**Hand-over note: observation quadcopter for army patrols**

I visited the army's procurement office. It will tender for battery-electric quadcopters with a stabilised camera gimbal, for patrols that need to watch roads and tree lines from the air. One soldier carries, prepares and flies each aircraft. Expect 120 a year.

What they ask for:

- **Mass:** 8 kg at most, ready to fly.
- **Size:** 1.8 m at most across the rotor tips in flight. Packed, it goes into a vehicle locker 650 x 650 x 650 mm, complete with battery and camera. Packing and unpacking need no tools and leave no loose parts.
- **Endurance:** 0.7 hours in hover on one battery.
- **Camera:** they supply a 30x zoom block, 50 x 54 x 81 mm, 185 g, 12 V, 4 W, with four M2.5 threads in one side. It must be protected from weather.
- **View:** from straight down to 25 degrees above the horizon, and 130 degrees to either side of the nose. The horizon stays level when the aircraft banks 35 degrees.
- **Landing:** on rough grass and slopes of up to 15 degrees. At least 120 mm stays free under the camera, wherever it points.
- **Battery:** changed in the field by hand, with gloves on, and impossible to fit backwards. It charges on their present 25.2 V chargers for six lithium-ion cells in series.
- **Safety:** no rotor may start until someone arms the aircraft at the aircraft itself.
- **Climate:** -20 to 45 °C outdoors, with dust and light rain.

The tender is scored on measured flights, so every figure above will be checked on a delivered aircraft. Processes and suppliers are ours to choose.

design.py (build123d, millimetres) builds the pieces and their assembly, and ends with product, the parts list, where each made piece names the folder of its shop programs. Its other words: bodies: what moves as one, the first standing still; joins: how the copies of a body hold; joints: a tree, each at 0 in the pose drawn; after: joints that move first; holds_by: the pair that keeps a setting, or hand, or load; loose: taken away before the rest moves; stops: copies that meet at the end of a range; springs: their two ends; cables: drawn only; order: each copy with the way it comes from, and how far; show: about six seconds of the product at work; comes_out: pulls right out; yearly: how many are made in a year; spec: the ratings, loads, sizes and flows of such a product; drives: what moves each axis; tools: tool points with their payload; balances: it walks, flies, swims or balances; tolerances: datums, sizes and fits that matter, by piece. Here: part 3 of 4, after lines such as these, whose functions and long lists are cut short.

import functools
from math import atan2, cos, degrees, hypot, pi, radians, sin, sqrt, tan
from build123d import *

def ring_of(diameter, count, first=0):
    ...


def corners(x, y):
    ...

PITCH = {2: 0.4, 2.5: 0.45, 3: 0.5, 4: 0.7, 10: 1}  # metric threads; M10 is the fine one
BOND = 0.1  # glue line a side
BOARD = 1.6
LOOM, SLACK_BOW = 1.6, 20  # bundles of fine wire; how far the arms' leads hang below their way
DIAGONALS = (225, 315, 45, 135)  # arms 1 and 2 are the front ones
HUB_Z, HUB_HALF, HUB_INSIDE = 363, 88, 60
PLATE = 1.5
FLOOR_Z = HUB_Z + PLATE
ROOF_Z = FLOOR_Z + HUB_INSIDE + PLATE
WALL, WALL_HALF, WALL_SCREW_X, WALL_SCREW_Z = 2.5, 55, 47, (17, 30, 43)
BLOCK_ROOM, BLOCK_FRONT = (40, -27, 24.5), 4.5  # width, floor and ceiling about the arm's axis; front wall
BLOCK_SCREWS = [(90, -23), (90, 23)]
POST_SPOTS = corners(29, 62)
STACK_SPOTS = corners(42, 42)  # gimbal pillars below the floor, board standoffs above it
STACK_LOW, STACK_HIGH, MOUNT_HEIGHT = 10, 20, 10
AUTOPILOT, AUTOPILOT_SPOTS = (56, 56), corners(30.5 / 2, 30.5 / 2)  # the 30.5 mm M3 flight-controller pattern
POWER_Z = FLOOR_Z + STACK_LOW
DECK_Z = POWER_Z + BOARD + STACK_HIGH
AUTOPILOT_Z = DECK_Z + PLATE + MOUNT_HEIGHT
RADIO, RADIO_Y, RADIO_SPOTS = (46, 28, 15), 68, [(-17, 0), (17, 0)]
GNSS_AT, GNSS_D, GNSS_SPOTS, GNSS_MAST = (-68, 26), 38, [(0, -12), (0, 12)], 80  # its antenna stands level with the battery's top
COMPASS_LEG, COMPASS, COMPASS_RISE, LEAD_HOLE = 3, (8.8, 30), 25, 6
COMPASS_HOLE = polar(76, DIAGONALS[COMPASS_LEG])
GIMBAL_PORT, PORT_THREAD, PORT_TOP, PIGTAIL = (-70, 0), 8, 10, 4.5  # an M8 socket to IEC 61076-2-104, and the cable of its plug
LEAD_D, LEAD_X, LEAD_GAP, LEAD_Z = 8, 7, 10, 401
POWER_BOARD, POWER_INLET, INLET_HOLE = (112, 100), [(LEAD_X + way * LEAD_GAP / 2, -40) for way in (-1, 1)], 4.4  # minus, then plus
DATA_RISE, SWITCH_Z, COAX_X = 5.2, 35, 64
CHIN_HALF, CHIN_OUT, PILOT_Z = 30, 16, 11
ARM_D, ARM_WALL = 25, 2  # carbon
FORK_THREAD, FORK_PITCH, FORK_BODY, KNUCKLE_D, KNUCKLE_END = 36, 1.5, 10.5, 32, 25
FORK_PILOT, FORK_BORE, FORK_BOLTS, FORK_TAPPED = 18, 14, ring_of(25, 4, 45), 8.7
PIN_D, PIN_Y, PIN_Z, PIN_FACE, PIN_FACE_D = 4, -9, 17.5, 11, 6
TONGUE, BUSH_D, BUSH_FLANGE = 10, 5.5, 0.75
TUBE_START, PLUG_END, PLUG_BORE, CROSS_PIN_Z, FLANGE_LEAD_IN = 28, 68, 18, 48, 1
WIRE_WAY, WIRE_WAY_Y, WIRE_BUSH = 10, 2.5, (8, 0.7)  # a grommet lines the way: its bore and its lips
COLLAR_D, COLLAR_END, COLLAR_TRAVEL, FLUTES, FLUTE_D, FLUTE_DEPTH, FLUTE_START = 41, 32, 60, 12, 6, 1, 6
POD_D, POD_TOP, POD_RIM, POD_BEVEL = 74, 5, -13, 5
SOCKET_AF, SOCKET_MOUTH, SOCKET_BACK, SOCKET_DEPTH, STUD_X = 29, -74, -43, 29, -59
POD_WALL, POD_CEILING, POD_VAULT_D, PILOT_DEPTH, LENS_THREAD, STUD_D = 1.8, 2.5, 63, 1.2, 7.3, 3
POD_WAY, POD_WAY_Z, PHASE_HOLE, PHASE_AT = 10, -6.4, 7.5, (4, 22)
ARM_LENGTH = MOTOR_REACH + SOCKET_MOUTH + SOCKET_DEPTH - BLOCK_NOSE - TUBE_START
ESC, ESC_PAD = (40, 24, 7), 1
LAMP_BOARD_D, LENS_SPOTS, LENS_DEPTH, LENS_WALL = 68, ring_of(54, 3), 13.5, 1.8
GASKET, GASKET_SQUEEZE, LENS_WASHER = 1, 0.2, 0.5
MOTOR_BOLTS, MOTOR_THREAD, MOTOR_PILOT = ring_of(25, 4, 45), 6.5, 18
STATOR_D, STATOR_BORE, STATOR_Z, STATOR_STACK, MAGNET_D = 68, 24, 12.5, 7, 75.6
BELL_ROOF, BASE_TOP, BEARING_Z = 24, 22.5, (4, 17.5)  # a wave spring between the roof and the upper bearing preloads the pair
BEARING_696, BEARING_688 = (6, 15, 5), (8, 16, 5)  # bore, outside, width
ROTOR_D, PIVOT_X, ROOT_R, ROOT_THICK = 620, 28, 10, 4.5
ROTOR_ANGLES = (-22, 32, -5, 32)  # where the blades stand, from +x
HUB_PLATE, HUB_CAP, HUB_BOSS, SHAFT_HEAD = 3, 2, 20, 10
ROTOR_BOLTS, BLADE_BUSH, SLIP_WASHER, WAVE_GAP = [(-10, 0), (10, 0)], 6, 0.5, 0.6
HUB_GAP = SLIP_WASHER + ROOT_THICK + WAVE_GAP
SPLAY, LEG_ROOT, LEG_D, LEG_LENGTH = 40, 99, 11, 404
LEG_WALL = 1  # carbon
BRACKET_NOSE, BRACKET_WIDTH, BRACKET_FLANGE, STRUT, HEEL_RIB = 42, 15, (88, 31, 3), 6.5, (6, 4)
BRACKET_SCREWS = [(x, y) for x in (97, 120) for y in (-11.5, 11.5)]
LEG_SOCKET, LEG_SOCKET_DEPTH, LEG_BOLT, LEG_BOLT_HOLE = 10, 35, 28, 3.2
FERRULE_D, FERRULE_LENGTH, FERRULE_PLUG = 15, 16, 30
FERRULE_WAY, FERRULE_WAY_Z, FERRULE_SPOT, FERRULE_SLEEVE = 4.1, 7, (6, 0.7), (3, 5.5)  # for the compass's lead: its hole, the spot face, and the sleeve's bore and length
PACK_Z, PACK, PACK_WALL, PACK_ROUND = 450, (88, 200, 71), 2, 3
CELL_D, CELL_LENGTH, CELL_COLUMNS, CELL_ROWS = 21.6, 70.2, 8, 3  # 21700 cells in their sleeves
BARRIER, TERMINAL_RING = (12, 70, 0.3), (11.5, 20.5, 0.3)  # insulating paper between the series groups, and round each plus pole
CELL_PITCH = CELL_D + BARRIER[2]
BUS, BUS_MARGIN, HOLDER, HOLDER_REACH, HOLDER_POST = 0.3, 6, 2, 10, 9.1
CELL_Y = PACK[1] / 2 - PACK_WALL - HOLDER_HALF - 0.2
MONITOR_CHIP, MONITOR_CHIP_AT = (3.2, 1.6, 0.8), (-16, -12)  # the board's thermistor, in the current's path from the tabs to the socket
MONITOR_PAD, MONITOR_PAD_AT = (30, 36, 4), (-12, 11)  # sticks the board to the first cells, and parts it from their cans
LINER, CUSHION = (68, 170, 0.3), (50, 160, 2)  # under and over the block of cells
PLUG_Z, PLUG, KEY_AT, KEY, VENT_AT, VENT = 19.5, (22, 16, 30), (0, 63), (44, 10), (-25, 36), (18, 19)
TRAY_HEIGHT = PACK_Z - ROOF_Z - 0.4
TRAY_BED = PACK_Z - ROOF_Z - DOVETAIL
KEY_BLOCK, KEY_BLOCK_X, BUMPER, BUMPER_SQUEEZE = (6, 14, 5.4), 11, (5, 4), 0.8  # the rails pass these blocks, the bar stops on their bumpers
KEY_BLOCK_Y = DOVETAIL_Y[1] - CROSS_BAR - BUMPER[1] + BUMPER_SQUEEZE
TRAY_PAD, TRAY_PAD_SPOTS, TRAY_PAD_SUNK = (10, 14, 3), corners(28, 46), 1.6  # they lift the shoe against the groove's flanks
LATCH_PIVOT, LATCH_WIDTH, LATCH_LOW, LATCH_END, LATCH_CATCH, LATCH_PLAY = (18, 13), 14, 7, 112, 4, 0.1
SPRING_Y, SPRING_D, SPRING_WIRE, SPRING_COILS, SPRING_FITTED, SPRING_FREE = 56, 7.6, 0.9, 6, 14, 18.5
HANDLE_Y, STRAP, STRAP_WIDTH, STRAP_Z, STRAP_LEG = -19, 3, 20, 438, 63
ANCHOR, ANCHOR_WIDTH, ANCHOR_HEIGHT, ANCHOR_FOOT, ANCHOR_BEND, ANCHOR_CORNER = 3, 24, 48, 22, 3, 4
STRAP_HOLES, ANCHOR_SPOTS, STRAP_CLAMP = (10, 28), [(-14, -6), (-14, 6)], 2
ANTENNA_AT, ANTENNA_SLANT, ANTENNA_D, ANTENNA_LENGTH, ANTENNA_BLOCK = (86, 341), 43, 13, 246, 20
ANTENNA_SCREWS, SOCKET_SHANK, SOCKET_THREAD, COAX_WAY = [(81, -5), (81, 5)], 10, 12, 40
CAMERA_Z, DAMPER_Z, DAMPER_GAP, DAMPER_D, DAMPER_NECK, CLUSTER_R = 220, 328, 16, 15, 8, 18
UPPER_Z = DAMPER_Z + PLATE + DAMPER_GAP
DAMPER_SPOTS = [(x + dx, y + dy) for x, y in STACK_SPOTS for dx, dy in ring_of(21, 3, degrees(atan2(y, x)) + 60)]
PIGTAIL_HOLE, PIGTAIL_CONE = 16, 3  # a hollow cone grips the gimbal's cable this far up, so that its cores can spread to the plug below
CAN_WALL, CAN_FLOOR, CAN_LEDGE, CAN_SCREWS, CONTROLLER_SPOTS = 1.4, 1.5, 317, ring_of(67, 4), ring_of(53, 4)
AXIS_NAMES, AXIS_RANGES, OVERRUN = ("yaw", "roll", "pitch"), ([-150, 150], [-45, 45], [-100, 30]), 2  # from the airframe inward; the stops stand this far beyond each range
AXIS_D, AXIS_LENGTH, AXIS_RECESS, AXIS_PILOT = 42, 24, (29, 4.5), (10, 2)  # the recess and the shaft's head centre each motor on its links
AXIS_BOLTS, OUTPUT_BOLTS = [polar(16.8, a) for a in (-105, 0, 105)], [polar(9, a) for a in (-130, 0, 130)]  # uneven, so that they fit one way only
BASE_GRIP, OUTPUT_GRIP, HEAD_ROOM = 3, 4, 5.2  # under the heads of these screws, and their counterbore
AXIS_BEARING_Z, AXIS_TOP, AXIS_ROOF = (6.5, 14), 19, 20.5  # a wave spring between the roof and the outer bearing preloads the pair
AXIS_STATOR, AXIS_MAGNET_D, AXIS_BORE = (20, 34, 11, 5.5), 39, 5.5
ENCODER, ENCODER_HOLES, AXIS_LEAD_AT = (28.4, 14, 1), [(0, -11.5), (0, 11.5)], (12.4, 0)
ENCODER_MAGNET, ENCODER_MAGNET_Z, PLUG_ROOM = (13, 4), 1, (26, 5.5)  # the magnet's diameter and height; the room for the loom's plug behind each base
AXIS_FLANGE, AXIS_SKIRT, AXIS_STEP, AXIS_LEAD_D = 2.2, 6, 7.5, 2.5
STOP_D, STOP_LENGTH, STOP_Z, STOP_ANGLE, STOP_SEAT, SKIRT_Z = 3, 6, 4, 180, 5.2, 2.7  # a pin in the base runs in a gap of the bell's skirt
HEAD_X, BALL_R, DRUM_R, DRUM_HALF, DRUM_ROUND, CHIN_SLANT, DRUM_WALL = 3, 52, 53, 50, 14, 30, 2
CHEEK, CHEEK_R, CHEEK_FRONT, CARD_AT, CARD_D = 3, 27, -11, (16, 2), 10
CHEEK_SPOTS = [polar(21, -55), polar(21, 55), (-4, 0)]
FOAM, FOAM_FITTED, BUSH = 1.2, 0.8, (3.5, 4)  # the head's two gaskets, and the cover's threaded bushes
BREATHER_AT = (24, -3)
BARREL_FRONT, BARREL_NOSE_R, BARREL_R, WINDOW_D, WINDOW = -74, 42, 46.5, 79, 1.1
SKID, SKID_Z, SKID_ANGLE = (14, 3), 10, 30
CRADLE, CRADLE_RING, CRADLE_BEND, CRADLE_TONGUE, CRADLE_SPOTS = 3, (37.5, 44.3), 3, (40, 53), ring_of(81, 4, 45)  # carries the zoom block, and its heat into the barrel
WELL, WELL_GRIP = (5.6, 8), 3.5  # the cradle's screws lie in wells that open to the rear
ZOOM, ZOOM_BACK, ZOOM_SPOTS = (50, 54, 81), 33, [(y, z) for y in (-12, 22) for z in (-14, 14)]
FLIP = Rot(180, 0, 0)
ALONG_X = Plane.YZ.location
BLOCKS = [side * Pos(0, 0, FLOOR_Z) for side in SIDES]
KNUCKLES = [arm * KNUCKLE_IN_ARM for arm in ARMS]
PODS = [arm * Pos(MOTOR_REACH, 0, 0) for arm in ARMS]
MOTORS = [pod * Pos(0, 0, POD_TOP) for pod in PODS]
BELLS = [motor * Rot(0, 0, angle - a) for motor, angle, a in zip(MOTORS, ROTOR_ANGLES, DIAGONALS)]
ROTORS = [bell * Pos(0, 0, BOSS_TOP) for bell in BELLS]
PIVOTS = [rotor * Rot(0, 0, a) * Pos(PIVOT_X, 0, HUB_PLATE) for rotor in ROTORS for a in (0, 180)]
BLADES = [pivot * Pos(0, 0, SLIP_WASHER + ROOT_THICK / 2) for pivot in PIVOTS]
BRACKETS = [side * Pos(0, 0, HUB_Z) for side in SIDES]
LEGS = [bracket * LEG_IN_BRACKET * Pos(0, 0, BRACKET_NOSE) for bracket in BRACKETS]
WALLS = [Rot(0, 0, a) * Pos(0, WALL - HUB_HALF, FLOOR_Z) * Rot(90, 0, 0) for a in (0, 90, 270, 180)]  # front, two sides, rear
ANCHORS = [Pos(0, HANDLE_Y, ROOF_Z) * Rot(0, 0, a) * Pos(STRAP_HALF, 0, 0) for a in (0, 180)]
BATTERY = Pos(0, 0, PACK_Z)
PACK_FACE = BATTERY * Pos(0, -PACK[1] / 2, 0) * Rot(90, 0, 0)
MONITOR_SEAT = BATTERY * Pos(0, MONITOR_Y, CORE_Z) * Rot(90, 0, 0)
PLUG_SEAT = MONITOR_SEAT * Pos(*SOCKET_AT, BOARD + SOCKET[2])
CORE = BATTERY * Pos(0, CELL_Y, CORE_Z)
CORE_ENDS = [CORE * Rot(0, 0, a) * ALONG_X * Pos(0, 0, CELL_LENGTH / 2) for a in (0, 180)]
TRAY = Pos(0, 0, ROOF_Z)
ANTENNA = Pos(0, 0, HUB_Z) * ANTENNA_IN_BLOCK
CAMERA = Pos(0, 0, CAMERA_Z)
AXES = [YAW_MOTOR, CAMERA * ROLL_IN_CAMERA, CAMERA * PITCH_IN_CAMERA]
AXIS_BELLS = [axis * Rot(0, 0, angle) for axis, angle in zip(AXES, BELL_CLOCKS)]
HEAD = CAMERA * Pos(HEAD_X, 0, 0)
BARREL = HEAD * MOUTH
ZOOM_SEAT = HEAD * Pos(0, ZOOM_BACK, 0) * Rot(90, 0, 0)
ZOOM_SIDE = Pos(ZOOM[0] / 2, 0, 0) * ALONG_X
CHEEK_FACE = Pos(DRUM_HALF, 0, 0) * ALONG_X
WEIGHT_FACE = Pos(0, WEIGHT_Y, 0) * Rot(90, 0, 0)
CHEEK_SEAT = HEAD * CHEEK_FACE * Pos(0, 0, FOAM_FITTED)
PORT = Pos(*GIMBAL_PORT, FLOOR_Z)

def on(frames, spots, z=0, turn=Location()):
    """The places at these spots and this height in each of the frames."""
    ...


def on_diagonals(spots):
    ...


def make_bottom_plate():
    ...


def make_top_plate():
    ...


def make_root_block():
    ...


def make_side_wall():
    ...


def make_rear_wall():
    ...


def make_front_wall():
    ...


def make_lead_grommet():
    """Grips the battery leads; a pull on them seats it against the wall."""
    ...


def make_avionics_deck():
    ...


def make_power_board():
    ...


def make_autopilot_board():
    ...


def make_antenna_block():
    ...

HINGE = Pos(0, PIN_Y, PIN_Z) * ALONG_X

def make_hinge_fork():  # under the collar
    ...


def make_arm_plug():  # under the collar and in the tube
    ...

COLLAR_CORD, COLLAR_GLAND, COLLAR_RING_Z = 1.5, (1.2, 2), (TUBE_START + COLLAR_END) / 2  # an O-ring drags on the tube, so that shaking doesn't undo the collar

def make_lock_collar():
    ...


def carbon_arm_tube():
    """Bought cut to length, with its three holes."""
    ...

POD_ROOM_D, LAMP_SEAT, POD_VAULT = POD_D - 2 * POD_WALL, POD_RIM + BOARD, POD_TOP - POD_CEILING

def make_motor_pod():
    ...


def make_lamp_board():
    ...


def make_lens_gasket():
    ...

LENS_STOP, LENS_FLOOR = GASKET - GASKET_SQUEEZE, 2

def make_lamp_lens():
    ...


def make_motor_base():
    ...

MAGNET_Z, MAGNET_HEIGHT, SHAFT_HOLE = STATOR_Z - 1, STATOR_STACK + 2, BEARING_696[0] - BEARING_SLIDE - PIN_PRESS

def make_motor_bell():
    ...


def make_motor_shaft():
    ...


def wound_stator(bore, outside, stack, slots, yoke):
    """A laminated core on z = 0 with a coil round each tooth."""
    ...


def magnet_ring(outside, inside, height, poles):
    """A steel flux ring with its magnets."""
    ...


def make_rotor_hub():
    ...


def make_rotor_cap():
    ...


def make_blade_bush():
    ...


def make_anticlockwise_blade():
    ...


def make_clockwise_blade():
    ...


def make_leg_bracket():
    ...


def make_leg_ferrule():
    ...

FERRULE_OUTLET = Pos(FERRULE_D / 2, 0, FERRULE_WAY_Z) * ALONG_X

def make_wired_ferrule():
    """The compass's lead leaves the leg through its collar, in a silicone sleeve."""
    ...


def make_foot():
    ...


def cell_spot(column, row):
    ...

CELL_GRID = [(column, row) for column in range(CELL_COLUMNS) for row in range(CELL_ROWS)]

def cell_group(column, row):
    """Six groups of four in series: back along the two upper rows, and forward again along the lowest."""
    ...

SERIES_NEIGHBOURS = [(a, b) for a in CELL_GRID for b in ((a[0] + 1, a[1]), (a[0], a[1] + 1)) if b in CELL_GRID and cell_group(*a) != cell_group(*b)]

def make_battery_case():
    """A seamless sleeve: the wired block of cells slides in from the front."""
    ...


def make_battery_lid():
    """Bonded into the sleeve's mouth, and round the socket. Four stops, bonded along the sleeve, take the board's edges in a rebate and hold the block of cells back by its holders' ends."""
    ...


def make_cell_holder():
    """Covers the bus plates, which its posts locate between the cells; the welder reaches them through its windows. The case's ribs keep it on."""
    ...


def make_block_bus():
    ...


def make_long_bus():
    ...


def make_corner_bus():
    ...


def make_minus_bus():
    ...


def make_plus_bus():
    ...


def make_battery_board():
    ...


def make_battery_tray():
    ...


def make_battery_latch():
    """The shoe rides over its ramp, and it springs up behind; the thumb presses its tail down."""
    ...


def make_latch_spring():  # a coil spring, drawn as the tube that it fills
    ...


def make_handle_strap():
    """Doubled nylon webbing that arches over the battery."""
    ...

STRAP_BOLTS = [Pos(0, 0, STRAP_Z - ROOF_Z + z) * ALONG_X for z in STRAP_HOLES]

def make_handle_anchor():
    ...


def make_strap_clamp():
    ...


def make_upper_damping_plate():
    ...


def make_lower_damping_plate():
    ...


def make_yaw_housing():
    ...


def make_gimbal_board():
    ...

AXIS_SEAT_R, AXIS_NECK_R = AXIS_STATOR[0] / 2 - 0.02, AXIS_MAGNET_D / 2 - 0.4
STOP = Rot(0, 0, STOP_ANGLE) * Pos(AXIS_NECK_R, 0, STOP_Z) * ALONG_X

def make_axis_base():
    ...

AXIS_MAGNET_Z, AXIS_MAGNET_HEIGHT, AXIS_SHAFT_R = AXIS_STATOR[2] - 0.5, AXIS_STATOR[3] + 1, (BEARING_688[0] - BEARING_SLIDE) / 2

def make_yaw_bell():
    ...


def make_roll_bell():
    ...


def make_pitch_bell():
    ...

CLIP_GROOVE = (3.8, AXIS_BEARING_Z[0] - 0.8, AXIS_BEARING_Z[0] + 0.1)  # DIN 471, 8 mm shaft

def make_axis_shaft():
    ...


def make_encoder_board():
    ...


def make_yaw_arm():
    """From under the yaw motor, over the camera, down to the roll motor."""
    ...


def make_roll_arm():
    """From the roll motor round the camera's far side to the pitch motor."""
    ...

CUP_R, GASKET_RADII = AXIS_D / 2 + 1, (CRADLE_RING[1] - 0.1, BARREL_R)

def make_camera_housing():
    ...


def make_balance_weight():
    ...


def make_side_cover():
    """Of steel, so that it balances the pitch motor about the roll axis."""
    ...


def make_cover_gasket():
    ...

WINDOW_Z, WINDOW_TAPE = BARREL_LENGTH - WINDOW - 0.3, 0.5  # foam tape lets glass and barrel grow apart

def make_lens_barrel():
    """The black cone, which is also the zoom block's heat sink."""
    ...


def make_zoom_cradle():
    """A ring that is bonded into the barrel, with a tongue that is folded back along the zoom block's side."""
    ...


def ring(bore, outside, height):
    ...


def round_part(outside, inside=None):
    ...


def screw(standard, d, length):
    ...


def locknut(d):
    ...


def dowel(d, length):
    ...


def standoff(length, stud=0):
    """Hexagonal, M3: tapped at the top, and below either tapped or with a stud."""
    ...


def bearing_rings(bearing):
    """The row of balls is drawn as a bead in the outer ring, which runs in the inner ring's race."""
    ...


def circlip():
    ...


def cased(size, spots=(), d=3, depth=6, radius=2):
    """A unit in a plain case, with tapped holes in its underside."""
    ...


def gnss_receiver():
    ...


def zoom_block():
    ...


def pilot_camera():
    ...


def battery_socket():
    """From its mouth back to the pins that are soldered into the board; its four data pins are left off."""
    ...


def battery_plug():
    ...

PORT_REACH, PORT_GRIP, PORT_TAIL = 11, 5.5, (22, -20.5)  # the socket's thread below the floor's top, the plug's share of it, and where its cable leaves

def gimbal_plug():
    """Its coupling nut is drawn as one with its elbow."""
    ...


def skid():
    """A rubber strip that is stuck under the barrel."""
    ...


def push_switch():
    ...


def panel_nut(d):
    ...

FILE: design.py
def damper():
    """A hollow silicone ball on z = 0, with a groove for each plate."""
    neck, flange, gap = DAMPER_NECK / 2, DAMPER_NECK / 2 + 1.5, DAMPER_GAP
    with BuildPart() as ball:
        with BuildSketch(Plane.XZ):
            with BuildLine():
                Polyline((flange, 0), (neck, 0), (neck, -PLATE), (flange, -PLATE), (flange, -PLATE - 1.8), (2.5, -PLATE - 1.8), (2.5, 0))
                ThreePointArc((2.5, 0), (DAMPER_D / 2 - 2, gap / 2), (2.5, gap))
                Polyline((2.5, gap), (2.5, gap + PLATE + 1.8), (flange, gap + PLATE + 1.8), (flange, gap + PLATE), (neck, gap + PLATE), (neck, gap), (flange, gap))
                ThreePointArc((flange, gap), (DAMPER_D / 2, gap / 2), (flange, 0))
            make_face()
        revolve(axis=Axis.Z)
    return ball.part


def grommet(hole, bore, wall, lip):
    rim = hole / 2 + lip
    return round_part([(rim, -lip), (rim, 0), (hole / 2, 0), (hole / 2, wall), (rim, wall), (rim, wall + lip)], [(bore / 2, -lip), (bore / 2, wall + lip)])


def cone_grommet(hole, bore, wall, rise, skin=1.5, lip=1):
    rim, mouth = hole / 2 + skin, hole / 2 - skin
    return round_part([(rim, -lip), (rim, 0), (hole / 2, 0), (hole / 2, wall), (rim, wall), (rim, wall + lip), (bore / 2 + skin, rise + skin)],
                      [(mouth, -lip), (mouth, wall), (bore / 2, rise), (bore / 2, rise + skin)])


HERE = [Location()]
CENTRE = [(0, 0)]
ROTOR_TOP = HUB_PLATE + HUB_GAP + HUB_CAP
WALL_SPOTS = [(x, y) for x in (-WALL_SCREW_X, WALL_SCREW_X) for y in WALL_SCREW_Z]
LAMPS = on(PODS, CENTRE, POD_RIM - LENS_STOP, FLIP)
LEG_BOLTS = on(LEGS, CENTRE, -LEG_BOLT, Rot(90, 0, 0))
STRAP_SEATS = [anchor * bolt for anchor in ANCHORS for bolt in STRAP_BOLTS]
CELLS = [CORE_ENDS[0] * Pos(*cell_spot(*cell), -CELL_LENGTH / 2) * Rot(180 * (cell_group(*cell) % 2), 0, 0) for cell in CELL_GRID]
BARRIERS = [CORE_ENDS[0] * Pos(*cell_spot((a[0] + b[0]) / 2, (a[1] + b[1]) / 2), -CELL_LENGTH / 2) * Rot(0, 0, 90 * (b[0] - a[0])) * Rot(90, 0, 0) for a, b in SERIES_NEIGHBOURS]
BUMPERS = on([TRAY], [(way * KEY_BLOCK_X, KEY_BLOCK_Y) for way in (-1, 1)], TRAY_BED + KEY_BLOCK[2] / 2, Rot(-90, 0, 0))
COMPASS_SEAT = LEGS[COMPASS_LEG] * Pos(0, 0, FERRULE_LENGTH + LEG_LENGTH - COMPASS_RISE) * FLIP
IMU_SEAT = ZOOM_SEAT * Pos(0, ZOOM[1] / 2, 14) * Rot(-90, 0, 0)
ENCODERS = on(AXES, CENTRE, AXIS_RECESS[1], FLIP)
SWITCH_SEAT = WALLS[3] * Pos(0, SWITCH_Z, WALL)
PROBE_SEAT = CORE * Pos(10, cell_spot(0, 0)[0] - sqrt((CELL_D / 2 + 1.5) ** 2 - (CELL_PITCH / 2) ** 2), CELL_PITCH / 2) * Rot(0, 90, 0)  # in the groove between two cells
STRAP_SQUEEZE = 0.4

if __name__ == "__main__":
    root_block, side_wall, fork, plug, collar, arm_tube = make_root_block(), make_side_wall(), make_hinge_fork(), make_arm_plug(), make_lock_collar(), carbon_arm_tube()
    pod, lamp_board, gasket, lens = make_motor_pod(), make_lamp_board(), make_lens_gasket(), make_lamp_lens()
    motor_base, bell, shaft, rotor_hub, rotor_cap, blade_bush = make_motor_base(), make_motor_bell(), make_motor_shaft(), make_rotor_hub(), make_rotor_cap(), make_blade_bush()
    anticlockwise, clockwise = make_anticlockwise_blade(), make_clockwise_blade()
    bracket, ferrule, leg_tube, foot = make_leg_bracket(), make_leg_ferrule(), ring(LEG_D - 2 * LEG_WALL, LEG_D, LEG_LENGTH), make_foot()
    holder, block_bus, anchor, strap_clamp = make_cell_holder(), make_block_bus(), make_handle_anchor(), make_strap_clamp()
    axis_base, axis_shaft, encoder_board = make_axis_base(), make_axis_shaft(), make_encoder_board()
    stator, magnets = wound_stator(STATOR_BORE, STATOR_D, STATOR_STACK, 24, 44), magnet_ring(MAGNET_D - 0.06, STATOR_D + 1, MAGNET_HEIGHT, 28)
    axis_stator, axis_magnets = wound_stator(*AXIS_STATOR[:2], AXIS_STATOR[3], 12, 23), magnet_ring(AXIS_MAGNET_D - 0.06, AXIS_STATOR[1] + 0.8, AXIS_MAGNET_HEIGHT, 14)
    inner_696, outer_696, inner_688, outer_688 = *bearing_rings(BEARING_696), *bearing_rings(BEARING_688)
    hinge_bush = round_part([(BUSH_D / 2, -3.25), (BUSH_D / 2, 0), (4.75, 0), (4.75, BUSH_FLANGE)], [(PIN_D / 2 + 0.02, -3.25), (PIN_D / 2 + 0.02, BUSH_FLANGE)])
    stud = round_part([(1.3, -4), (1.5, -3.6), (1.5, 0), (2.6, 0), (2.3, 1.1), (1.2, 1.9)])
    cell = round_part([(CELL_D / 2 - 0.5, -CELL_LENGTH / 2), (CELL_D / 2, 0.5 - CELL_LENGTH / 2), (CELL_D / 2, CELL_LENGTH / 2 - 1), (CELL_D / 2 - 0.5, CELL_LENGTH / 2 - 0.5), (5, CELL_LENGTH / 2 - 0.5), (5, CELL_LENGTH / 2)])
    antenna_socket = round_part([(5, -SOCKET_SHANK), (5, 0), (7, 0), (7, 3), (5.5, 3), (5.5, 14)])  # TNC; its 7/16-28 thread is drawn as 11 x 0.9
    antenna_plug = round_part([(6.5, 5), (7.5, 6), (7.5, 21), (6.5, 24)], [(5.5, 5), (5.5, 14), (0, 14), (0, 16), (5.05, 16), (5.05, 24)])
    antenna_rod = round_part([(5, 16), (5, 24), (ANTENNA_D / 2, 24), (ANTENNA_D / 2, ANTENNA_LENGTH - 1.5), (ANTENNA_D / 2 - 1.5, ANTENNA_LENGTH)])
    breather = round_part([(2.5, -3), (2.5, 0), (4, 0), (4, 6), (3, 8)])
    card_cap = round_part([(4.5, -CHEEK - 1), (4.5, -CHEEK), (CARD_D / 2 - 1, -CHEEK), (CARD_D / 2 - 1, 0), (CARD_D / 2 + 0.5, 0), (CARD_D / 2, 1.2)])
    esc, thermal_pad, ball, rubber_mount, clip, rubber_ring = cased(ESC), cased((*ESC[:2], ESC_PAD)), damper(), ring(3, 8, MOUNT_HEIGHT), circlip(), cone_grommet(PIGTAIL_HOLE, PIGTAIL, PLATE, PIGTAIL_CONE)
    preload_6, preload_8 = ring(6.1, 8.9, BELL_ROOF - BASE_TOP), ring(8.1, 10.6, AXIS_ROOF - AXIS_TOP)
    thrust_washer, slip_washer, wave_washer = ring(3.2, 9, 0.8), ring(6.2, 17, SLIP_WASHER), ring(6.4, 12, WAVE_GAP)
    nut_3, nut_4, threaded_bush, encoder_magnet = locknut(3), locknut(4), ring(2.5, *BUSH), ring(8.04, *ENCODER_MAGNET)
    barrier, terminal_ring, bumper, tray_pad = Box(*BARRIER), ring(*TERMINAL_RING), ring(0, *BUMPER), cased(TRAY_PAD, radius=1)
    mast, small_grommet = standoff(GNSS_MAST, 6), grommet(LEAD_HOLE, 3, PLATE, 1.2)
    gimbal_socket = round_part([(PORT_THREAD / 2, -PORT_REACH), (PORT_THREAD / 2, 0), (5.5, 0), (5.5, 2), (3.5, 2), (3.5, PORT_TOP)])
    hinge_pin, cross_pin, hub_post, low_standoff, high_standoff, pillar = dowel(PIN_D, 20), dowel(3, 24), standoff(HUB_INSIDE), standoff(STACK_LOW), standoff(STACK_HIGH, 6), standoff(HUB_Z - UPPER_Z - PLATE, 5)
    stop_pin, collar_ring, lens_washer = dowel(STOP_D, STOP_LENGTH), Torus((ARM_D + COLLAR_CORD) / 2, COLLAR_CORD / 2), ring(2.6, 5, LENS_WASHER)
    pod_sleeve, phase_grommet = ring(POD_WAY - 1, POD_WAY - BOND, 10.5), grommet(PHASE_HOLE, 5.2, POD_CEILING, 1)
    wire_bush = grommet(WIRE_WAY, WIRE_BUSH[0], TUBE_START + 1 - KNUCKLE_END, WIRE_BUSH[1])
    harness_sleeve, phase_sleeve = ring(AXIS_BORE - 0.5, AXIS_BORE - BOND, 25.5), ring(AXIS_LEAD_D - 0.4, AXIS_LEAD_D - BOND, 3.5)
    button, cap, flat = (functools.partial(screw, standard) for standard in ("ISO7380", "ISO4762", "ISO10642"))

    assembly = Compound(children=[
        Pos(0, 0, HUB_Z) * make_bottom_plate(),  # Bottom plate-1
        Pos(0, 0, ROOF_Z - PLATE) * make_top_plate(),  # Top plate-1

        *[place * root_block for place in BLOCKS],  # Root block
        WALLS[0] * make_front_wall(),  # Front wall-1
        *[place * side_wall for place in WALLS[1:3]],  # Side wall
        WALLS[3] * make_rear_wall(),  # Rear wall-1
        *[place * button(3, 8) for place in on(WALLS, WALL_SPOTS, WALL)],  # Wall screw
        *[place * button(3, 8) for place in on(HERE, on_diagonals(BLOCK_SCREWS) + POST_SPOTS, HUB_Z, FLIP)],  # Floor screw, thread lock
        *[place * button(3, 8) for place in on(HERE, on_diagonals(BLOCK_SCREWS), ROOF_Z)],  # Roof screw, thread lock
        *[place * hub_post for place in on(HERE, POST_SPOTS, FLOOR_Z)],  # Hub standoff
        WALLS[0] * Pos(0, PILOT_Z, 0) * pilot_camera(),  # Pilot camera-1
        WALLS[0] * Pos(LEAD_X, LEAD_Z - FLOOR_Z, 0) * make_lead_grommet(),  # Lead grommet-1
        SWITCH_SEAT * push_switch(),  # Arming switch-1
        SWITCH_SEAT * panel_nut(7),  # Switch nut-1
        *[place * low_standoff for place in on(HERE, STACK_SPOTS, FLOOR_Z)],  # Board standoff
        Pos(0, 0, POWER_Z) * make_power_board(),  # Power board-1
        *[place * high_standoff for place in on(HERE, STACK_SPOTS, POWER_Z + BOARD)],  # Deck standoff
        Pos(0, 0, DECK_Z) * make_avionics_deck(),  # Avionics deck-1
        *[place * button(3, 6) for place in on(HERE, STACK_SPOTS, DECK_Z + PLATE)],  # Deck screw
        *[place * rubber_mount for place in on(HERE, AUTOPILOT_SPOTS, DECK_Z + PLATE)],  # Autopilot mount
        Pos(0, 0, AUTOPILOT_Z) * make_autopilot_board(),  # Autopilot board-1
        *[place * button(3, 6) for place in on(HERE, AUTOPILOT_SPOTS, DECK_Z, FLIP) + on(HERE, AUTOPILOT_SPOTS, AUTOPILOT_Z + BOARD)],  # Mount screw
        Pos(0, RADIO_Y, FLOOR_Z) * cased(RADIO, RADIO_SPOTS, depth=7.5),  # Radio-1
        *[place * button(3, 8) for place in on([Pos(0, RADIO_Y, 0)], RADIO_SPOTS, HUB_Z, FLIP)],  # Radio screw, thread lock
        *[place * mast for place in on([Pos(*GNSS_AT, ROOF_Z)], GNSS_SPOTS, GNSS_MAST, FLIP)],  # Receiver mast
        Pos(*GNSS_AT, ROOF_Z + GNSS_MAST) * gnss_receiver(),  # Satellite receiver-1
        *[place * button(3, 8) for place in on([Pos(*GNSS_AT, 0)], GNSS_SPOTS, ROOF_Z - PLATE, FLIP)],  # Receiver screw
        Pos(0, 0, HUB_Z) * make_antenna_block(),  # Antenna block-1
        *[place * button(3, 8) for place in on(HERE, ANTENNA_SCREWS, FLOOR_Z)],  # Antenna screw
        ANTENNA * antenna_socket,  # Antenna socket-1
        ANTENNA * antenna_plug,  # Antenna plug-1
        ANTENNA * antenna_rod,  # Antenna rod-1
        *[place * small_grommet for place in (Pos(*COMPASS_HOLE, HUB_Z), Pos(*GNSS_AT, ROOF_Z - PLATE))],  # Small grommet
        PORT * gimbal_socket,  # Gimbal socket-1
        PORT * Pos(0, 0, -PLATE) * FLIP * panel_nut(PORT_THREAD),  # Gimbal socket nut-1

        *[place * fork for place in KNUCKLES],  # Hinge fork
        *[place * cap(4, 12) for place in on(KNUCKLES, FORK_BOLTS, -BLOCK_FRONT, FLIP)],  # Fork screw
        *[place * HINGE * Pos(0, 0, -10) * hinge_pin for place in KNUCKLES],  # Hinge pin
        *[place * HINGE * turn * Pos(0, 0, TONGUE / 2) * hinge_bush for place in KNUCKLES for turn in (Location(), FLIP)],  # Hinge bush
        *[place * plug for place in KNUCKLES],  # Arm plug
        *[place * wire_bush for place in on(KNUCKLES, [(0, WIRE_WAY_Y)], KNUCKLE_END)],  # Wire bush
        *[place * collar for place in KNUCKLES],  # Lock collar
        *[place * Pos(0, 0, COLLAR_RING_Z) * collar_ring for place in KNUCKLES],  # Collar O-ring
        *[place * Pos(0, 0, TUBE_START) * arm_tube for place in KNUCKLES],  # Arm tube
        *[place * Pos(-12, 0, CROSS_PIN_Z) * ALONG_X * cross_pin for place in KNUCKLES],  # Cross pin
        *[place * pod for place in PODS],  # Motor pod
        *[place * stud for place in on(PODS, [(STUD_X, 0)], -SOCKET_AF / 2, FLIP)],  # Pod stud
        *[place * Pos(SOCKET_MOUTH + SOCKET_DEPTH, 0, POD_WAY_Z) * ALONG_X * pod_sleeve for place in PODS],  # Pod sleeve
        *[place * phase_grommet for place in on(PODS, [PHASE_AT], POD_VAULT)],  # Phase grommet
        *[place * thermal_pad for place in on(PODS, CENTRE, POD_VAULT, FLIP)],  # Thermal pad
        *[place * esc for place in on(PODS, CENTRE, POD_VAULT - ESC_PAD, FLIP)],  # Speed controller
        *[place * lamp_board for place in on(PODS, CENTRE, LAMP_SEAT, FLIP)],  # Lamp board
        *[place * gasket for place in on(PODS, CENTRE, POD_RIM, FLIP)],  # Lens gasket
        *[place * lens for place in LAMPS[:2]],  # Front lamp lens
        *[place * lens for place in LAMPS[2:]],  # Rear lamp lens
        *[place * lens_washer for place in on(LAMPS, LENS_SPOTS, LENS_FLOOR - LENS_STOP)],  # Lens washer
        *[place * button(2.5, 10) for place in on(LAMPS, LENS_SPOTS, LENS_FLOOR - LENS_STOP + LENS_WASHER)],  # Lens screw

        *[place * motor_base for place in MOTORS],  # Motor base
        *[place * flat(3, 8) for place in on(PODS, MOTOR_BOLTS, POD_VAULT, FLIP)],  # Motor screw, thread lock
        *[place * Pos(0, 0, STATOR_Z) * stator for place in MOTORS],  # Motor stator
        *[place * Pos(0, 0, z) * outer_696 for place in MOTORS for z in BEARING_Z],  # Motor bearing outer ring
        *[place * Pos(0, 0, z) * inner_696 for place in MOTORS for z in BEARING_Z],  # Motor bearing inner ring
        *[place * bell for place in BELLS],  # Motor bell
        *[place * Pos(0, 0, MAGNET_Z) * magnets for place in BELLS],  # Motor magnet ring
        *[place * shaft for place in BELLS],  # Motor shaft
        *[place * Pos(0, 0, BASE_TOP) * preload_6 for place in BELLS],  # Motor preload spring
        *[place * thrust_washer for place in on(BELLS, CENTRE, BEARING_Z[0], FLIP)],  # Thrust washer
        *[place * button(3, 6) for place in on(BELLS, CENTRE, BEARING_Z[0] - 0.8, FLIP)],  # Shaft screw, thread lock
        *[place * rotor_hub for place in ROTORS],  # Rotor hub
        *[place * Pos(0, 0, HUB_PLATE + HUB_GAP) * rotor_cap for place in ROTORS],  # Rotor cap
        *[place * button(3, 20) for place in on(ROTORS, ROTOR_BOLTS, ROTOR_TOP)],  # Rotor screw, thread lock
        *[place * blade_bush for place in PIVOTS],  # Blade bush
        *[place * slip_washer for place in PIVOTS],  # Slip washer
        *[place * Pos(0, 0, SLIP_WASHER + ROOT_THICK) * wave_washer for place in PIVOTS],  # Wave washer
        *[place * anticlockwise for place in BLADES[0:2] + BLADES[4:6]],  # Anticlockwise blade
        *[place * clockwise for place in BLADES[2:4] + BLADES[6:8]],  # Clockwise blade
        *[place * Pos(0, 0, HUB_GAP + HUB_CAP) * button(4, 18) for place in PIVOTS],  # Blade bolt
        *[place * nut_4 for place in on(PIVOTS, CENTRE, -HUB_PLATE, FLIP)],  # Blade nut

        *[place * bracket for place in BRACKETS],  # Leg bracket
        *[place * button(3, 10) for place in on(BRACKETS, BRACKET_SCREWS, -BRACKET_FLANGE[2], FLIP)],  # Bracket screw
        *[place * ferrule for place in LEGS[:COMPASS_LEG]],  # Leg ferrule
        LEGS[COMPASS_LEG] * make_wired_ferrule(),  # Wired ferrule-1
        LEGS[COMPASS_LEG] * FERRULE_OUTLET * Pos(0, 0, -FERRULE_SLEEVE[1]) * ring(FERRULE_SLEEVE[0], FERRULE_WAY - BOND, FERRULE_SLEEVE[1]),  # Ferrule sleeve-1
        COMPASS_SEAT * ring(0, *COMPASS),  # Compass-1
        *[place * Pos(0, 0, FERRULE_LENGTH) * leg_tube for place in LEGS],  # Leg tube
        *[place * Pos(0, 0, FERRULE_LENGTH + LEG_LENGTH) * foot for place in LEGS],  # Foot
        *[place * Pos(0, 0, BRACKET_WIDTH / 2) * button(3, 20) for place in LEG_BOLTS],  # Leg bolt
        *[place * nut_3 for place in on(LEG_BOLTS, CENTRE, -BRACKET_WIDTH / 2, FLIP)],  # Leg nut

        TRAY * make_battery_tray(),  # Battery tray-1
        *[place * cap(3, 12) for place in on([TRAY], POST_SPOTS, 4)],  # Tray screw
        *[place * bumper for place in BUMPERS],  # Battery bumper
        *[place * tray_pad for place in on([TRAY], TRAY_PAD_SPOTS, TRAY_HEIGHT - TRAY_PAD_SUNK)],  # Tray pad
        TRAY * make_battery_latch(),  # Battery latch-1
        TRAY * Pos(-12, *LATCH_PIVOT) * ALONG_X * cross_pin,  # Latch pin-1
        TRAY * Pos(0, SPRING_Y, 0) * make_latch_spring(),  # Latch spring-1
        TRAY * Pos(0, SPRING_Y, 0) * cap(3, 6),  # Spring seat screw-1
        TRAY * Pos(0, SPRING_Y, -PLATE) * FLIP * nut_3,  # Spring seat nut-1
        Pos(0, HANDLE_Y, STRAP_Z) * make_handle_strap(),  # Handle strap-1
        *[place * anchor for place in ANCHORS],  # Handle anchor
        *[place * button(3, 10) for place in on(ANCHORS, ANCHOR_SPOTS, ANCHOR)],  # Anchor screw
        *[place * nut_3 for place in on(ANCHORS, ANCHOR_SPOTS, -PLATE, FLIP)],  # Anchor nut
        *[place * Pos(STRAP - STRAP_SQUEEZE, 0, STRAP_Z - ROOF_Z + sum(STRAP_HOLES) / 2) * ALONG_X * strap_clamp for place in ANCHORS],  # Strap clamp
        *[place * button(3, 14) for place in on(STRAP_SEATS, CENTRE, STRAP - STRAP_SQUEEZE + STRAP_CLAMP)],  # Strap screw
        *[place * nut_3 for place in on(STRAP_SEATS, CENTRE, -ANCHOR, FLIP)],  # Strap nut

        BATTERY * make_battery_case(),  # Battery case-1
        BATTERY * make_battery_lid(),  # Battery lid-1
        PACK_FACE * Pos(*VENT_AT, 0) * cased((*VENT, 1), radius=1),  # Battery vent-1
        BATTERY * Pos(0, CELL_Y, PACK_WALL) * cased(LINER),  # Cell liner-1
        BATTERY * Pos(0, CELL_Y, PACK[2] - PACK_WALL - CUSHION[2]) * cased(CUSHION),  # Cell cushion-1
        *[place * cell for place in CELLS],  # Cell
        *[place * terminal_ring for place in on(CELLS, CENTRE, CELL_LENGTH / 2 - 0.5)],  # Terminal ring
        *[place * barrier for place in BARRIERS],  # Cell barrier
        *[place * block_bus for place in (CORE_ENDS[0], CORE_ENDS[0] * Pos(4 * CELL_PITCH, 0, 0), CORE_ENDS[1] * Pos(2 * CELL_PITCH, 0, 0))],  # Block bus plate
        CORE_ENDS[0] * make_long_bus(),  # Long bus plate-1
        CORE_ENDS[1] * make_corner_bus(),  # Corner bus plate-1
        CORE_ENDS[1] * make_minus_bus(),  # Minus bus plate-1
        CORE_ENDS[1] * make_plus_bus(),  # Plus bus plate-1
        *[place * holder for place in on(CORE_ENDS, CENTRE, BUS)],  # Cell holder
        MONITOR_SEAT * make_battery_board(),  # Battery protection board-1
        MONITOR_SEAT * Pos(*MONITOR_PAD_AT, 0) * FLIP * cased(MONITOR_PAD),  # Board pad-1
        PROBE_SEAT * Pos(0, 0, -10) * dowel(3, 10),  # Cell thermistor-1
        MONITOR_SEAT * Pos(*MONITOR_CHIP_AT, BOARD) * cased(MONITOR_CHIP, radius=0.1),  # Board thermistor-1
        PLUG_SEAT * battery_socket(),  # Battery socket-1
        PACK_FACE * Pos(*KEY_AT, 0) * cased((*KEY, 1), radius=1),  # Charge key-1
        PLUG_SEAT * battery_plug(),  # Battery plug-1

        *[place * pillar for place in on(HERE, STACK_SPOTS, HUB_Z, FLIP)],  # Gimbal pillar
        Pos(0, 0, UPPER_Z) * make_upper_damping_plate(),  # Upper damping plate-1
        *[place * button(3, 6) for place in on(HERE, STACK_SPOTS, UPPER_Z, FLIP)],  # Pillar screw
        *[place * ball for place in on(HERE, DAMPER_SPOTS, DAMPER_Z + PLATE)],  # Damping ball
        Pos(0, 0, DAMPER_Z) * make_lower_damping_plate(),  # Lower damping plate-1
        Pos(0, 0, DAMPER_Z) * rubber_ring,  # Grommet-1
        PORT * gimbal_plug(),  # Gimbal plug-1
        Location() * make_yaw_housing(),  # Yaw housing-1
        *[place * button(3, 8) for place in on(HERE, CAN_SCREWS, DAMPER_Z + PLATE)],  # Housing screw
        Pos(0, 0, CAN_LEDGE) * make_gimbal_board(),  # Gimbal board-1
        *[place * button(2.5, 5) for place in on(HERE, CONTROLLER_SPOTS, CAN_LEDGE + BOARD)],  # Controller screw
        *[place * axis_base for place in AXES],  # Gimbal motor base
        *[place * Pos(0, 0, AXIS_STATOR[2]) * axis_stator for place in AXES],  # Gimbal motor stator
        *[place * Pos(0, 0, z) * outer_688 for place in AXES for z in AXIS_BEARING_Z],  # Gimbal bearing outer ring
        *[place * Pos(0, 0, z) * inner_688 for place in AXES for z in AXIS_BEARING_Z],  # Gimbal bearing inner ring
        AXIS_BELLS[0] * make_yaw_bell(),  # Yaw motor bell-1
        AXIS_BELLS[1] * make_roll_bell(),  # Roll motor bell-1
        AXIS_BELLS[2] * make_pitch_bell(),  # Pitch motor bell-1
        *[place * STOP * Pos(0, 0, AXIS_D / 2 - AXIS_NECK_R - STOP_LENGTH) * stop_pin for place in AXES],  # Base stop pin
        *[place * phase_sleeve for place in on(AXES, [AXIS_LEAD_AT], AXIS_RECESS[1])],  # Phase sleeve
        *[place * Pos(0, 0, AXIS_MAGNET_Z) * axis_magnets for place in AXES],  # Gimbal magnet ring
        *[place * axis_shaft for place in AXES],  # Gimbal shaft
        *[place * Pos(0, 0, ENCODER_MAGNET_Z - 0.5) * harness_sleeve for place in AXES],  # Harness sleeve
        *[place * Pos(0, 0, AXIS_TOP) * preload_8 for place in AXES],  # Gimbal preload spring
        *[place * Pos(0, 0, CLIP_GROOVE[1]) * clip for place in AXES],  # Gimbal circlip
        *[place * Pos(0, 0, ENCODER_MAGNET_Z) * encoder_magnet for place in AXES],  # Encoder magnet
        *[place * encoder_board for place in ENCODERS],  # Encoder board
        *[place * cap(2, 4) for place in on(ENCODERS, ENCODER_HOLES, ENCODER[2])],  # Encoder screw
        *[place * button(2.5, 8) for axis, grip in zip(AXES, (CAN_FLOOR, BASE_GRIP, BASE_GRIP)) for place in on([axis], AXIS_BOLTS, -grip, FLIP)],  # Gimbal base screw
        *[place * button(2.5, 8) for place in on(AXIS_BELLS, OUTPUT_BOLTS, AXIS_LENGTH + OUTPUT_GRIP)],  # Gimbal output screw
        CAMERA * make_yaw_arm(),  # Yaw arm-1
        CAMERA * make_roll_arm(),  # Roll arm-1
        HEAD * make_camera_housing(),  # Camera housing-1
        HEAD * WEIGHT_FACE * make_balance_weight(),  # Balance weight-1
        *[place * threaded_bush for place in on([CHEEK_SEAT], CHEEK_SPOTS, 0, FLIP)],  # Camera insert
        HEAD * CHEEK_FACE * make_cover_gasket(),  # Cover gasket-1
        CHEEK_SEAT * make_side_cover(),  # Side cover-1
        *[place * flat(2.5, 8) for place in on([CHEEK_SEAT], CHEEK_SPOTS, CHEEK)],  # Cover screw
        CHEEK_SEAT * Pos(*CARD_AT, CHEEK) * card_cap,  # Card cap-1
        HEAD * Pos(*BREATHER_AT, -DRUM_R) * FLIP * breather,  # Breather-1
        BARREL * Pos(0, 0, -FOAM_FITTED) * ring(2 * GASKET_RADII[0], 2 * GASKET_RADII[1], FOAM),  # Barrel gasket-1
        BARREL * make_lens_barrel(),  # Lens barrel-1
        BARREL * Rot(0, 0, 270 - SKID_ANGLE / 2) * skid(),  # Barrel skid-1
        BARREL * make_zoom_cradle(),  # Zoom cradle-1
        *[place * lens_washer for place in on([BARREL], CRADLE_SPOTS, -WELL_GRIP, FLIP)],  # Cradle washer
        *[place * cap(2.5, 8) for place in on([BARREL], CRADLE_SPOTS, -WELL_GRIP - LENS_WASHER, FLIP)],  # Cradle screw
        ZOOM_SEAT * zoom_block(),  # Zoom camera-1
        *[place * button(2.5, 8) for place in on([HEAD * ZOOM_SIDE], ZOOM_SPOTS, CRADLE)],  # Zoom screw
        IMU_SEAT * cased((18, 16, 4), radius=1),  # Inertial sensor-1
        BARREL * Pos(0, 0, WINDOW_Z - WINDOW_TAPE) * ring(WINDOW_D - 5, WINDOW_D, WINDOW_TAPE),  # Window tape-1
        BARREL * Pos(0, 0, WINDOW_Z) * ring(0, WINDOW_D, WINDOW),  # Window-1
    ])

# Sockets on the boards, in each board's own coordinates
POWER_OUTLETS, POWER_LAMPS, OUTLET_PITCH = corners(50, 26), corners(50, 7), 5
POWER_AUTOPILOT, POWER_RADIO, POWER_GIMBAL = (-14, 44), (14, 44), (-38, 0)
EDGE = AUTOPILOT[0] / 2
PILOT_MOTORS, PILOT_GNSS, PILOT_GIMBAL, PILOT_BATTERY = corners(EDGE, 17), (-EDGE, 0), (EDGE, 0), (0, -EDGE)
PILOT_POWER, PILOT_SWITCH, PILOT_RADIO = (POWER_AUTOPILOT[0], EDGE), (0, EDGE), (13, EDGE)
LAMP_PLUG = (-9, 17.5)
CONTROLLER_MOUTH, CONTROLLER_LOOMS = 13, {"yaw": 135, "pitch": 45, "roll": 225, "camera": 315}
ENCODER_SOCKET, PHASE_PADS = (-10, 0), [(10.5, -3.6), (9, 0), (10.5, 3.6)]
MONITOR_TAPS, MONITOR_KEY, MONITOR_PROBE = (34, 24), (29, -26), (25, 11)


def at(frame, x=0, y=0, z=0):
    return list((frame * Pos(x, y, z)).position)


def way(frame, x=0, y=0, z=0):
    return list(((frame * Pos(x, y, z)).position - frame.position).normalized())


def copies(name, unit=0, each=1):
    """The names of a piece's copies in one arm, rotor or gimbal motor."""
    return [f"{name}-{unit * each + k + 1}" for k in range(each)]


def of_unit(unit, *names):
    return [copy for name in names for copy in (copies(name[0], unit, name[1]) if isinstance(name, tuple) else copies(name, unit))]


def pairs(kind, units, *couples):
    return [[f"{a}-{k + 1}", f"{b}-{k + 1}", kind] for k in range(units) for a, b in couples]


def made(folder, material, finish, **more):
    return {"folder": folder, "material": material, "finish": finish, **more}


def bought(name, finish=None, grams=None, **more):
    return {"bought": name, **({"finish": finish} if finish else {}), **({"grams": grams} if grams else {}), **more}


def thread(male, d, start, end, spots=((0, 0),), pitch=None):
    return [{"male": male, "d": d, "pitch": pitch or PITCH[d], "from": [x, y, start], "to": [x, y, end]} for x, y in spots]


def close(rounds, faces):
    """The close sizes of a turned piece: rounds as (radius, z, fit), and faces as (radius, z)."""
    return {"general": "ISO 2768-mK", "features": [{"at": [r, 0, z], "size": fit} for r, z, fit in rounds] + [{"at": [r, 0, z], "place": 0.05} for r, z in faces]}


def put(names, frame=Location(), direction=(0, 0, 1), travel=30, **more):
    return {"put": [names] if isinstance(names, str) else names, "from": way(frame, *direction), "travel": travel, **more}


def group(name, first, *steps):
    return {"group": name, "steps": [{"put": [first]}, *steps]}


def lead(d, finish, *stops):
    """A cable through stops (body, frame, point, direction)."""
    return {"d": d, "finish": finish, "through": [[body, at(frame, *point), way(frame, *direction)] for body, frame, point, direction in stops]}


UP, DOWN, RIGHT, LEFT, AFT, FORE = (0, 0, 1), (0, 0, -1), (1, 0, 0), (-1, 0, 0), (0, 1, 0), (0, -1, 0)
WORLD = Location()
AL6061, AL7075, AL5052, STAINLESS = "aluminium 6061-T6", "aluminium 7075-T6", "aluminium 5052-H32", "stainless steel 303"
ANODISED, CARBON, BLACK, YELLOW = "#17181d anodised", "#22232b anodised", "#16171c plastic", "#f2bb3c paint"
LENS_NAMES = copies("Front lamp lens", 0, 2) + copies("Rear lamp lens", 0, 2)
BLADE_NAMES = [copies(hand, pair, 2) for pair in (0, 1) for hand in ("Anticlockwise blade", "Clockwise blade")]
AXIS_BASE = ("Gimbal motor base", "Gimbal motor stator", ("Gimbal bearing outer ring", 2), "Encoder board", ("Encoder screw", 2), ("Gimbal base screw", 3), "Base stop pin", "Phase sleeve")
AXIS_OUTPUT = ("Gimbal magnet ring", ("Gimbal bearing inner ring", 2), "Gimbal shaft", "Gimbal preload spring", "Gimbal circlip", "Encoder magnet", "Harness sleeve", ("Gimbal output screw", 3))
BELL_NAMES, BASE_BODIES = [f"{name.title()} motor bell" for name in AXIS_NAMES], ("frame", "roll arm", "camera")
FERRULE_NAMES = copies("Leg ferrule", 0, COMPASS_LEG) + ["Wired ferrule-1"]
THREAD_LOCKED = ("Floor", "Roof", "Radio", "Shaft", "Motor", "Rotor")
BUS_PLATES = [[*copies("Block bus plate", 0, 2), "Long bus plate-1"], ["Block bus plate-3", "Corner bus plate-1", "Minus bus plate-1", "Plus bus plate-1"]]
BUS_OF_GROUP = [("Block bus plate-1", "Minus bus plate-1"), ("Block bus plate-1", "Block bus plate-3"), ("Block bus plate-2", "Block bus plate-3"),
                ("Block bus plate-2", "Corner bus plate-1"), ("Long bus plate-1", "Corner bus plate-1"), ("Long bus plate-1", "Plus bus plate-1")]
COLLAR_TURNS = 360 * COLLAR_TRAVEL / FORK_PITCH  # seven turns free the collar; it then slides up the tube, where its O-ring parks it, and folds with the arm
LATCH_TRAVEL = round(degrees(atan2(LATCH_LOW, HUB_HALF - LATCH_PIVOT[0])), 1)

def arm_bodies(k):
    return {
        f"arm {k + 1}": [LENS_NAMES[k], *of_unit(k, "Arm plug", ("Hinge bush", 2), "Wire bush", "Arm tube", "Cross pin", "Motor pod", "Pod stud", "Pod sleeve", "Phase grommet", "Thermal pad", "Speed controller", "Lamp board", "Lens gasket",
                                                  ("Lens washer", 3), ("Lens screw", 3), "Motor base", ("Motor screw, thread lock", 4), "Motor stator", ("Motor bearing outer ring", 2))],
        f"collar {k + 1}": of_unit(k, "Lock collar", "Collar O-ring"),
        f"rotor {k + 1}": of_unit(k, "Motor bell", "Motor magnet ring", "Motor shaft", ("Motor bearing inner ring", 2), "Motor preload spring", "Thrust washer", "Shaft screw, thread lock", "Rotor hub", "Rotor cap",
                                  *[(name, 2) for name in ("Rotor screw, thread lock", "Blade bush", "Slip washer", "Wave washer", "Blade bolt", "Blade nut")]),
        **{f"blade {k + 1}{side}": [name] for side, name in zip("ab", BLADE_NAMES[k])}}


def arm_joints(k):
    n, crosswise = k + 1, (90 - ROTOR_ANGLES[k] + DIAGONALS[k]) % 360
    return [
        {"name": f"fold {n}", "type": "hinge", "on": "frame", "moves": f"arm {n}", "at": at(KNUCKLES[k] * HINGE), "axis": way(KNUCKLES[k], *RIGHT), "range": [0, 90],
         "after": {f"collar {n}": COLLAR_TURNS, f"rotor {n}": crosswise, f"blade {n}a": 90, f"blade {n}b": -90}, "holds_by": [f"Lock collar-{n}", f"Arm plug-{n}"]},
        {"name": f"collar {n}", "type": "screw", "on": "frame", "moves": f"collar {n}", "at": at(KNUCKLES[k]), "axis": way(KNUCKLES[k], *UP), "pitch": FORK_PITCH, "range": [0, COLLAR_TURNS], "comes_out": True},
        {"name": f"rotor {n}", "type": "hinge", "on": f"arm {n}", "moves": f"rotor {n}", "at": at(MOTORS[k], z=STATOR_Z), "axis": way(MOTORS[k], *UP)},
        *[{"name": f"blade {n}{side}", "type": "hinge", "on": f"rotor {n}", "moves": f"blade {n}{side}", "at": at(BLADES[2 * k + i]), "axis": way(MOTORS[k], *UP), "range": [-90, 90],
           "holds_by": [f"Wave washer-{2 * k + i + 1}", BLADE_NAMES[k][i]]} for i, side in enumerate("ab")]]


def arm_steps(k):
    n, motor, knuckle, pod = k + 1, MOTORS[k], KNUCKLES[k], PODS[k]
    bearing = lambda i: [f"Motor bearing {ring} ring-{2 * k + i}" for ring in ("outer", "inner")]
    return [
        group(f"bell {n}", f"Motor bell-{n}", put(f"Motor magnet ring-{n}", motor, DOWN), put(f"Motor shaft-{n}", motor, UP, 40), put(f"Motor preload spring-{n}", motor, DOWN)),
        group(f"motor {n}", f"Motor base-{n}", put(bearing(1), motor, DOWN), put(bearing(2), motor), put(f"Motor stator-{n}", motor), put(f"@bell {n}", motor, UP, 40),
              put(f"Thrust washer-{n}", motor, DOWN), put(f"Shaft screw, thread lock-{n}", motor, DOWN)),
        group(f"collar {n}", f"Lock collar-{n}", put(f"Collar O-ring-{n}", knuckle)),
        group(f"pod {n}", f"Motor pod-{n}", put(f"Pod sleeve-{n}", pod, LEFT, 45)),
        group(f"arm {n}", f"Arm plug-{n}", put(f"Hinge bush-{2 * k + 1}", knuckle, RIGHT), put(f"Hinge bush-{2 * k + 2}", knuckle, LEFT), put(f"Wire bush-{n}", knuckle, DOWN),
              put(f"Arm tube-{n}", knuckle, UP, 50), put(f"Cross pin-{n}", knuckle, RIGHT), put(f"Hinge fork-{n}", knuckle, DOWN), put(f"Hinge pin-{n}", knuckle, RIGHT, 35),
              put(f"@collar {n}", knuckle, UP, ARM_LENGTH + 40), put(f"@pod {n}", knuckle, UP, 40), put(f"Pod stud-{n}", pod, DOWN), put(f"Phase grommet-{n}", pod), put(f"@motor {n}", pod), put(copies("Motor screw, thread lock", k, 4), pod, DOWN),
              *[put(name, pod, DOWN) for name in (f"Thermal pad-{n}", f"Speed controller-{n}", f"Lamp board-{n}", f"Lens gasket-{n}", LENS_NAMES[k], copies("Lens washer", k, 3), copies("Lens screw", k, 3))]),
        group(f"root {n}", f"Root block-{n}", put(f"@arm {n}", knuckle), put(copies("Fork screw", k, 4), knuckle, DOWN, 60))]


def rotor_steps(k):
    """The blades are paired by moment, and each rotor is balanced to 10 g mm before it goes on."""
    n, rotor = k + 1, ROTORS[k]
    return [
        group(f"rotor {n}", f"Rotor hub-{n}", *[put(names, rotor) for names in (copies("Blade bush", k, 2), copies("Slip washer", k, 2), BLADE_NAMES[k], copies("Wave washer", k, 2), f"Rotor cap-{n}", copies("Blade bolt", k, 2))],
              put(copies("Blade nut", k, 2), rotor, DOWN)),
        put(f"@rotor {n}", rotor), put(copies("Rotor screw, thread lock", k, 2), rotor)]


def leg_steps(k):
    n, leg = k + 1, LEGS[k]
    compass = [put("Ferrule sleeve-1", leg * FERRULE_OUTLET, UP, 12), put("Compass-1", leg, UP, COMPASS_RISE + COMPASS[1] + 10)] * (k == COMPASS_LEG)
    return [group(f"leg {n}", FERRULE_NAMES[k], put(f"Leg tube-{n}", leg, UP, 40), *compass, put(f"Foot-{n}", leg)),
            put(f"@leg {n}", leg, UP, 45), put(f"Leg bolt-{n}", LEG_BOLTS[k]), put(f"Leg nut-{n}", LEG_BOLTS[k], DOWN, 15)]


def axis_steps(k):
    n, axis, name = k + 1, AXES[k], AXIS_NAMES[k]
    bearing = lambda i: [f"Gimbal bearing {ring} ring-{2 * k + i}" for ring in ("outer", "inner")]
    return [
        group(f"{name} bell", f"{BELL_NAMES[k]}-1", put(f"Gimbal magnet ring-{n}", axis, DOWN), put(f"Gimbal shaft-{n}", axis), put(f"Harness sleeve-{n}", axis),
              put(f"Gimbal preload spring-{n}", axis, DOWN)),
        group(f"{name} motor", f"Gimbal motor base-{n}", put(f"Base stop pin-{n}", axis * STOP), put(f"Phase sleeve-{n}", axis),
              put(bearing(1), axis, DOWN), put(bearing(2), axis), put(f"Gimbal motor stator-{n}", axis), put(f"@{name} bell", axis),
              *[put(names, axis, DOWN) for names in (f"Gimbal circlip-{n}", f"Encoder magnet-{n}", f"Encoder board-{n}", copies("Encoder screw", k, 2))])]


POWER_TOP, PILOT_TOP, RADIO_TOP = Pos(0, 0, POWER_Z + BOARD), Pos(0, 0, AUTOPILOT_Z + BOARD + 2.2), Pos(0, RADIO_Y, FLOOR_Z + RADIO[2])
CONTROLLER = Pos(0, 0, CAN_LEDGE)


def arm_leads(k):
    """From the boards, in a bow through the root block that gives the 20 mm which a fold draws, over the hinge pin and along the tube into the pod."""
    arm, knuckle, pod, motor = f"arm {k + 1}", KNUCKLES[k], PODS[k], MOTORS[k]

    def run(d, finish, starts, x, y, under, mouth, *ends):
        return lead(d, finish, *starts, ("frame", knuckle, (x, y - SLACK_BOW, -32), UP), ("frame", knuckle, (x, y, -3), UP), (arm, knuckle, (x, y, TUBE_START + 1), UP), (arm, knuckle, (x, under, CROSS_PIN_Z), UP),
                    (arm, knuckle, (x, under, PLUG_END + 10), UP), (arm, pod, (SOCKET_MOUTH, *mouth), RIGHT), (arm, pod, (-POD_D / 2, *mouth), RIGHT), *ends)

    x, y = POWER_OUTLETS[k]
    outward, along = (x / abs(x), 0, 0), (0, y / abs(y), 0)
    over = lambda shift, rise: ("frame", POWER_TOP, (x + shift * outward[0], 44 * along[1], rise), (0.5 * outward[0], along[1], 0))
    return [
        *[run(2.8, finish, [("frame", POWER_TOP, (x, y - side * outward[0] * OUTLET_PITCH / 2, 10), UP), over(4 + 1.6 * side, 25)], side * 1.6, 3.4, 3.4, (side * 1.6, -4.6), (arm, pod, (-ESC[0] / 2, side * 2, -3.5), RIGHT))
          for side, finish in ((1, "red rubber"), (-1, "black rubber"))],
        run(1.8, "white rubber", [("frame", PILOT_TOP, (*PILOT_MOTORS[k], 0), outward), over(2, 30)], 1.2, 0, -2.8, (1.2, -7.6), (arm, pod, (-ESC[0] / 2, 6, -4.4), RIGHT)),
        run(1.8, "grey rubber", [("frame", POWER_TOP, (*POWER_LAMPS[k], 4.2), UP), over(9, 20)], -1.2, 0, -2.8, (-1.2, -7.6), (arm, pod, (LAMP_PLUG[0], -LAMP_PLUG[1], LAMP_SEAT + 2.2), RIGHT)),
        *[lead(2.3, f"{colour} rubber", (arm, pod, (x, ESC[1] / 2, -4.5 - dy), AFT), (arm, pod, (x, y - 6, -4.5 - dy), AFT), (arm, pod, (x, y, POD_VAULT - 1), UP), (arm, motor, (x, y, STATOR_Z - 1), UP))
          for (dx, dy), colour in zip(ring_of(2.7, 3, 90), ("blue", "red", "black")) for x, y in [(PHASE_AT[0] + dx, PHASE_AT[1] + dy)]]]


def battery_leads():
    """Out of the plug, round in a loop before the nose, and in through the front wall."""
    tip, drop = at(PLUG_SEAT, z=PLUG[2])[1], PACK_Z + PLUG_Z - LEAD_Z

    def loop(d, x, lower, *ends):
        return lead(d, "black rubber", ("plug", WORLD, (x, tip, PACK_Z + PLUG_Z + lower), FORE), ("frame", WORLD, (x, tip - drop / 2 - lower, LEAD_Z + drop / 2), DOWN),
                    ("frame", WORLD, (x, tip, LEAD_Z - lower), AFT), ("frame", WORLD, (x, -HUB_HALF + 20, LEAD_Z - lower), AFT), *ends)

    return [*[loop(LEAD_D, x, 0, ("frame", POWER_TOP, (x, y, 0), DOWN)) for x, y in POWER_INLET],
            loop(2, LEAD_X, DATA_RISE, ("frame", WORLD, (-5, -54, LEAD_Z - 4), (-0.3, 1, 0.6)), ("frame", PILOT_TOP, (*PILOT_BATTERY, 0), AFT))]
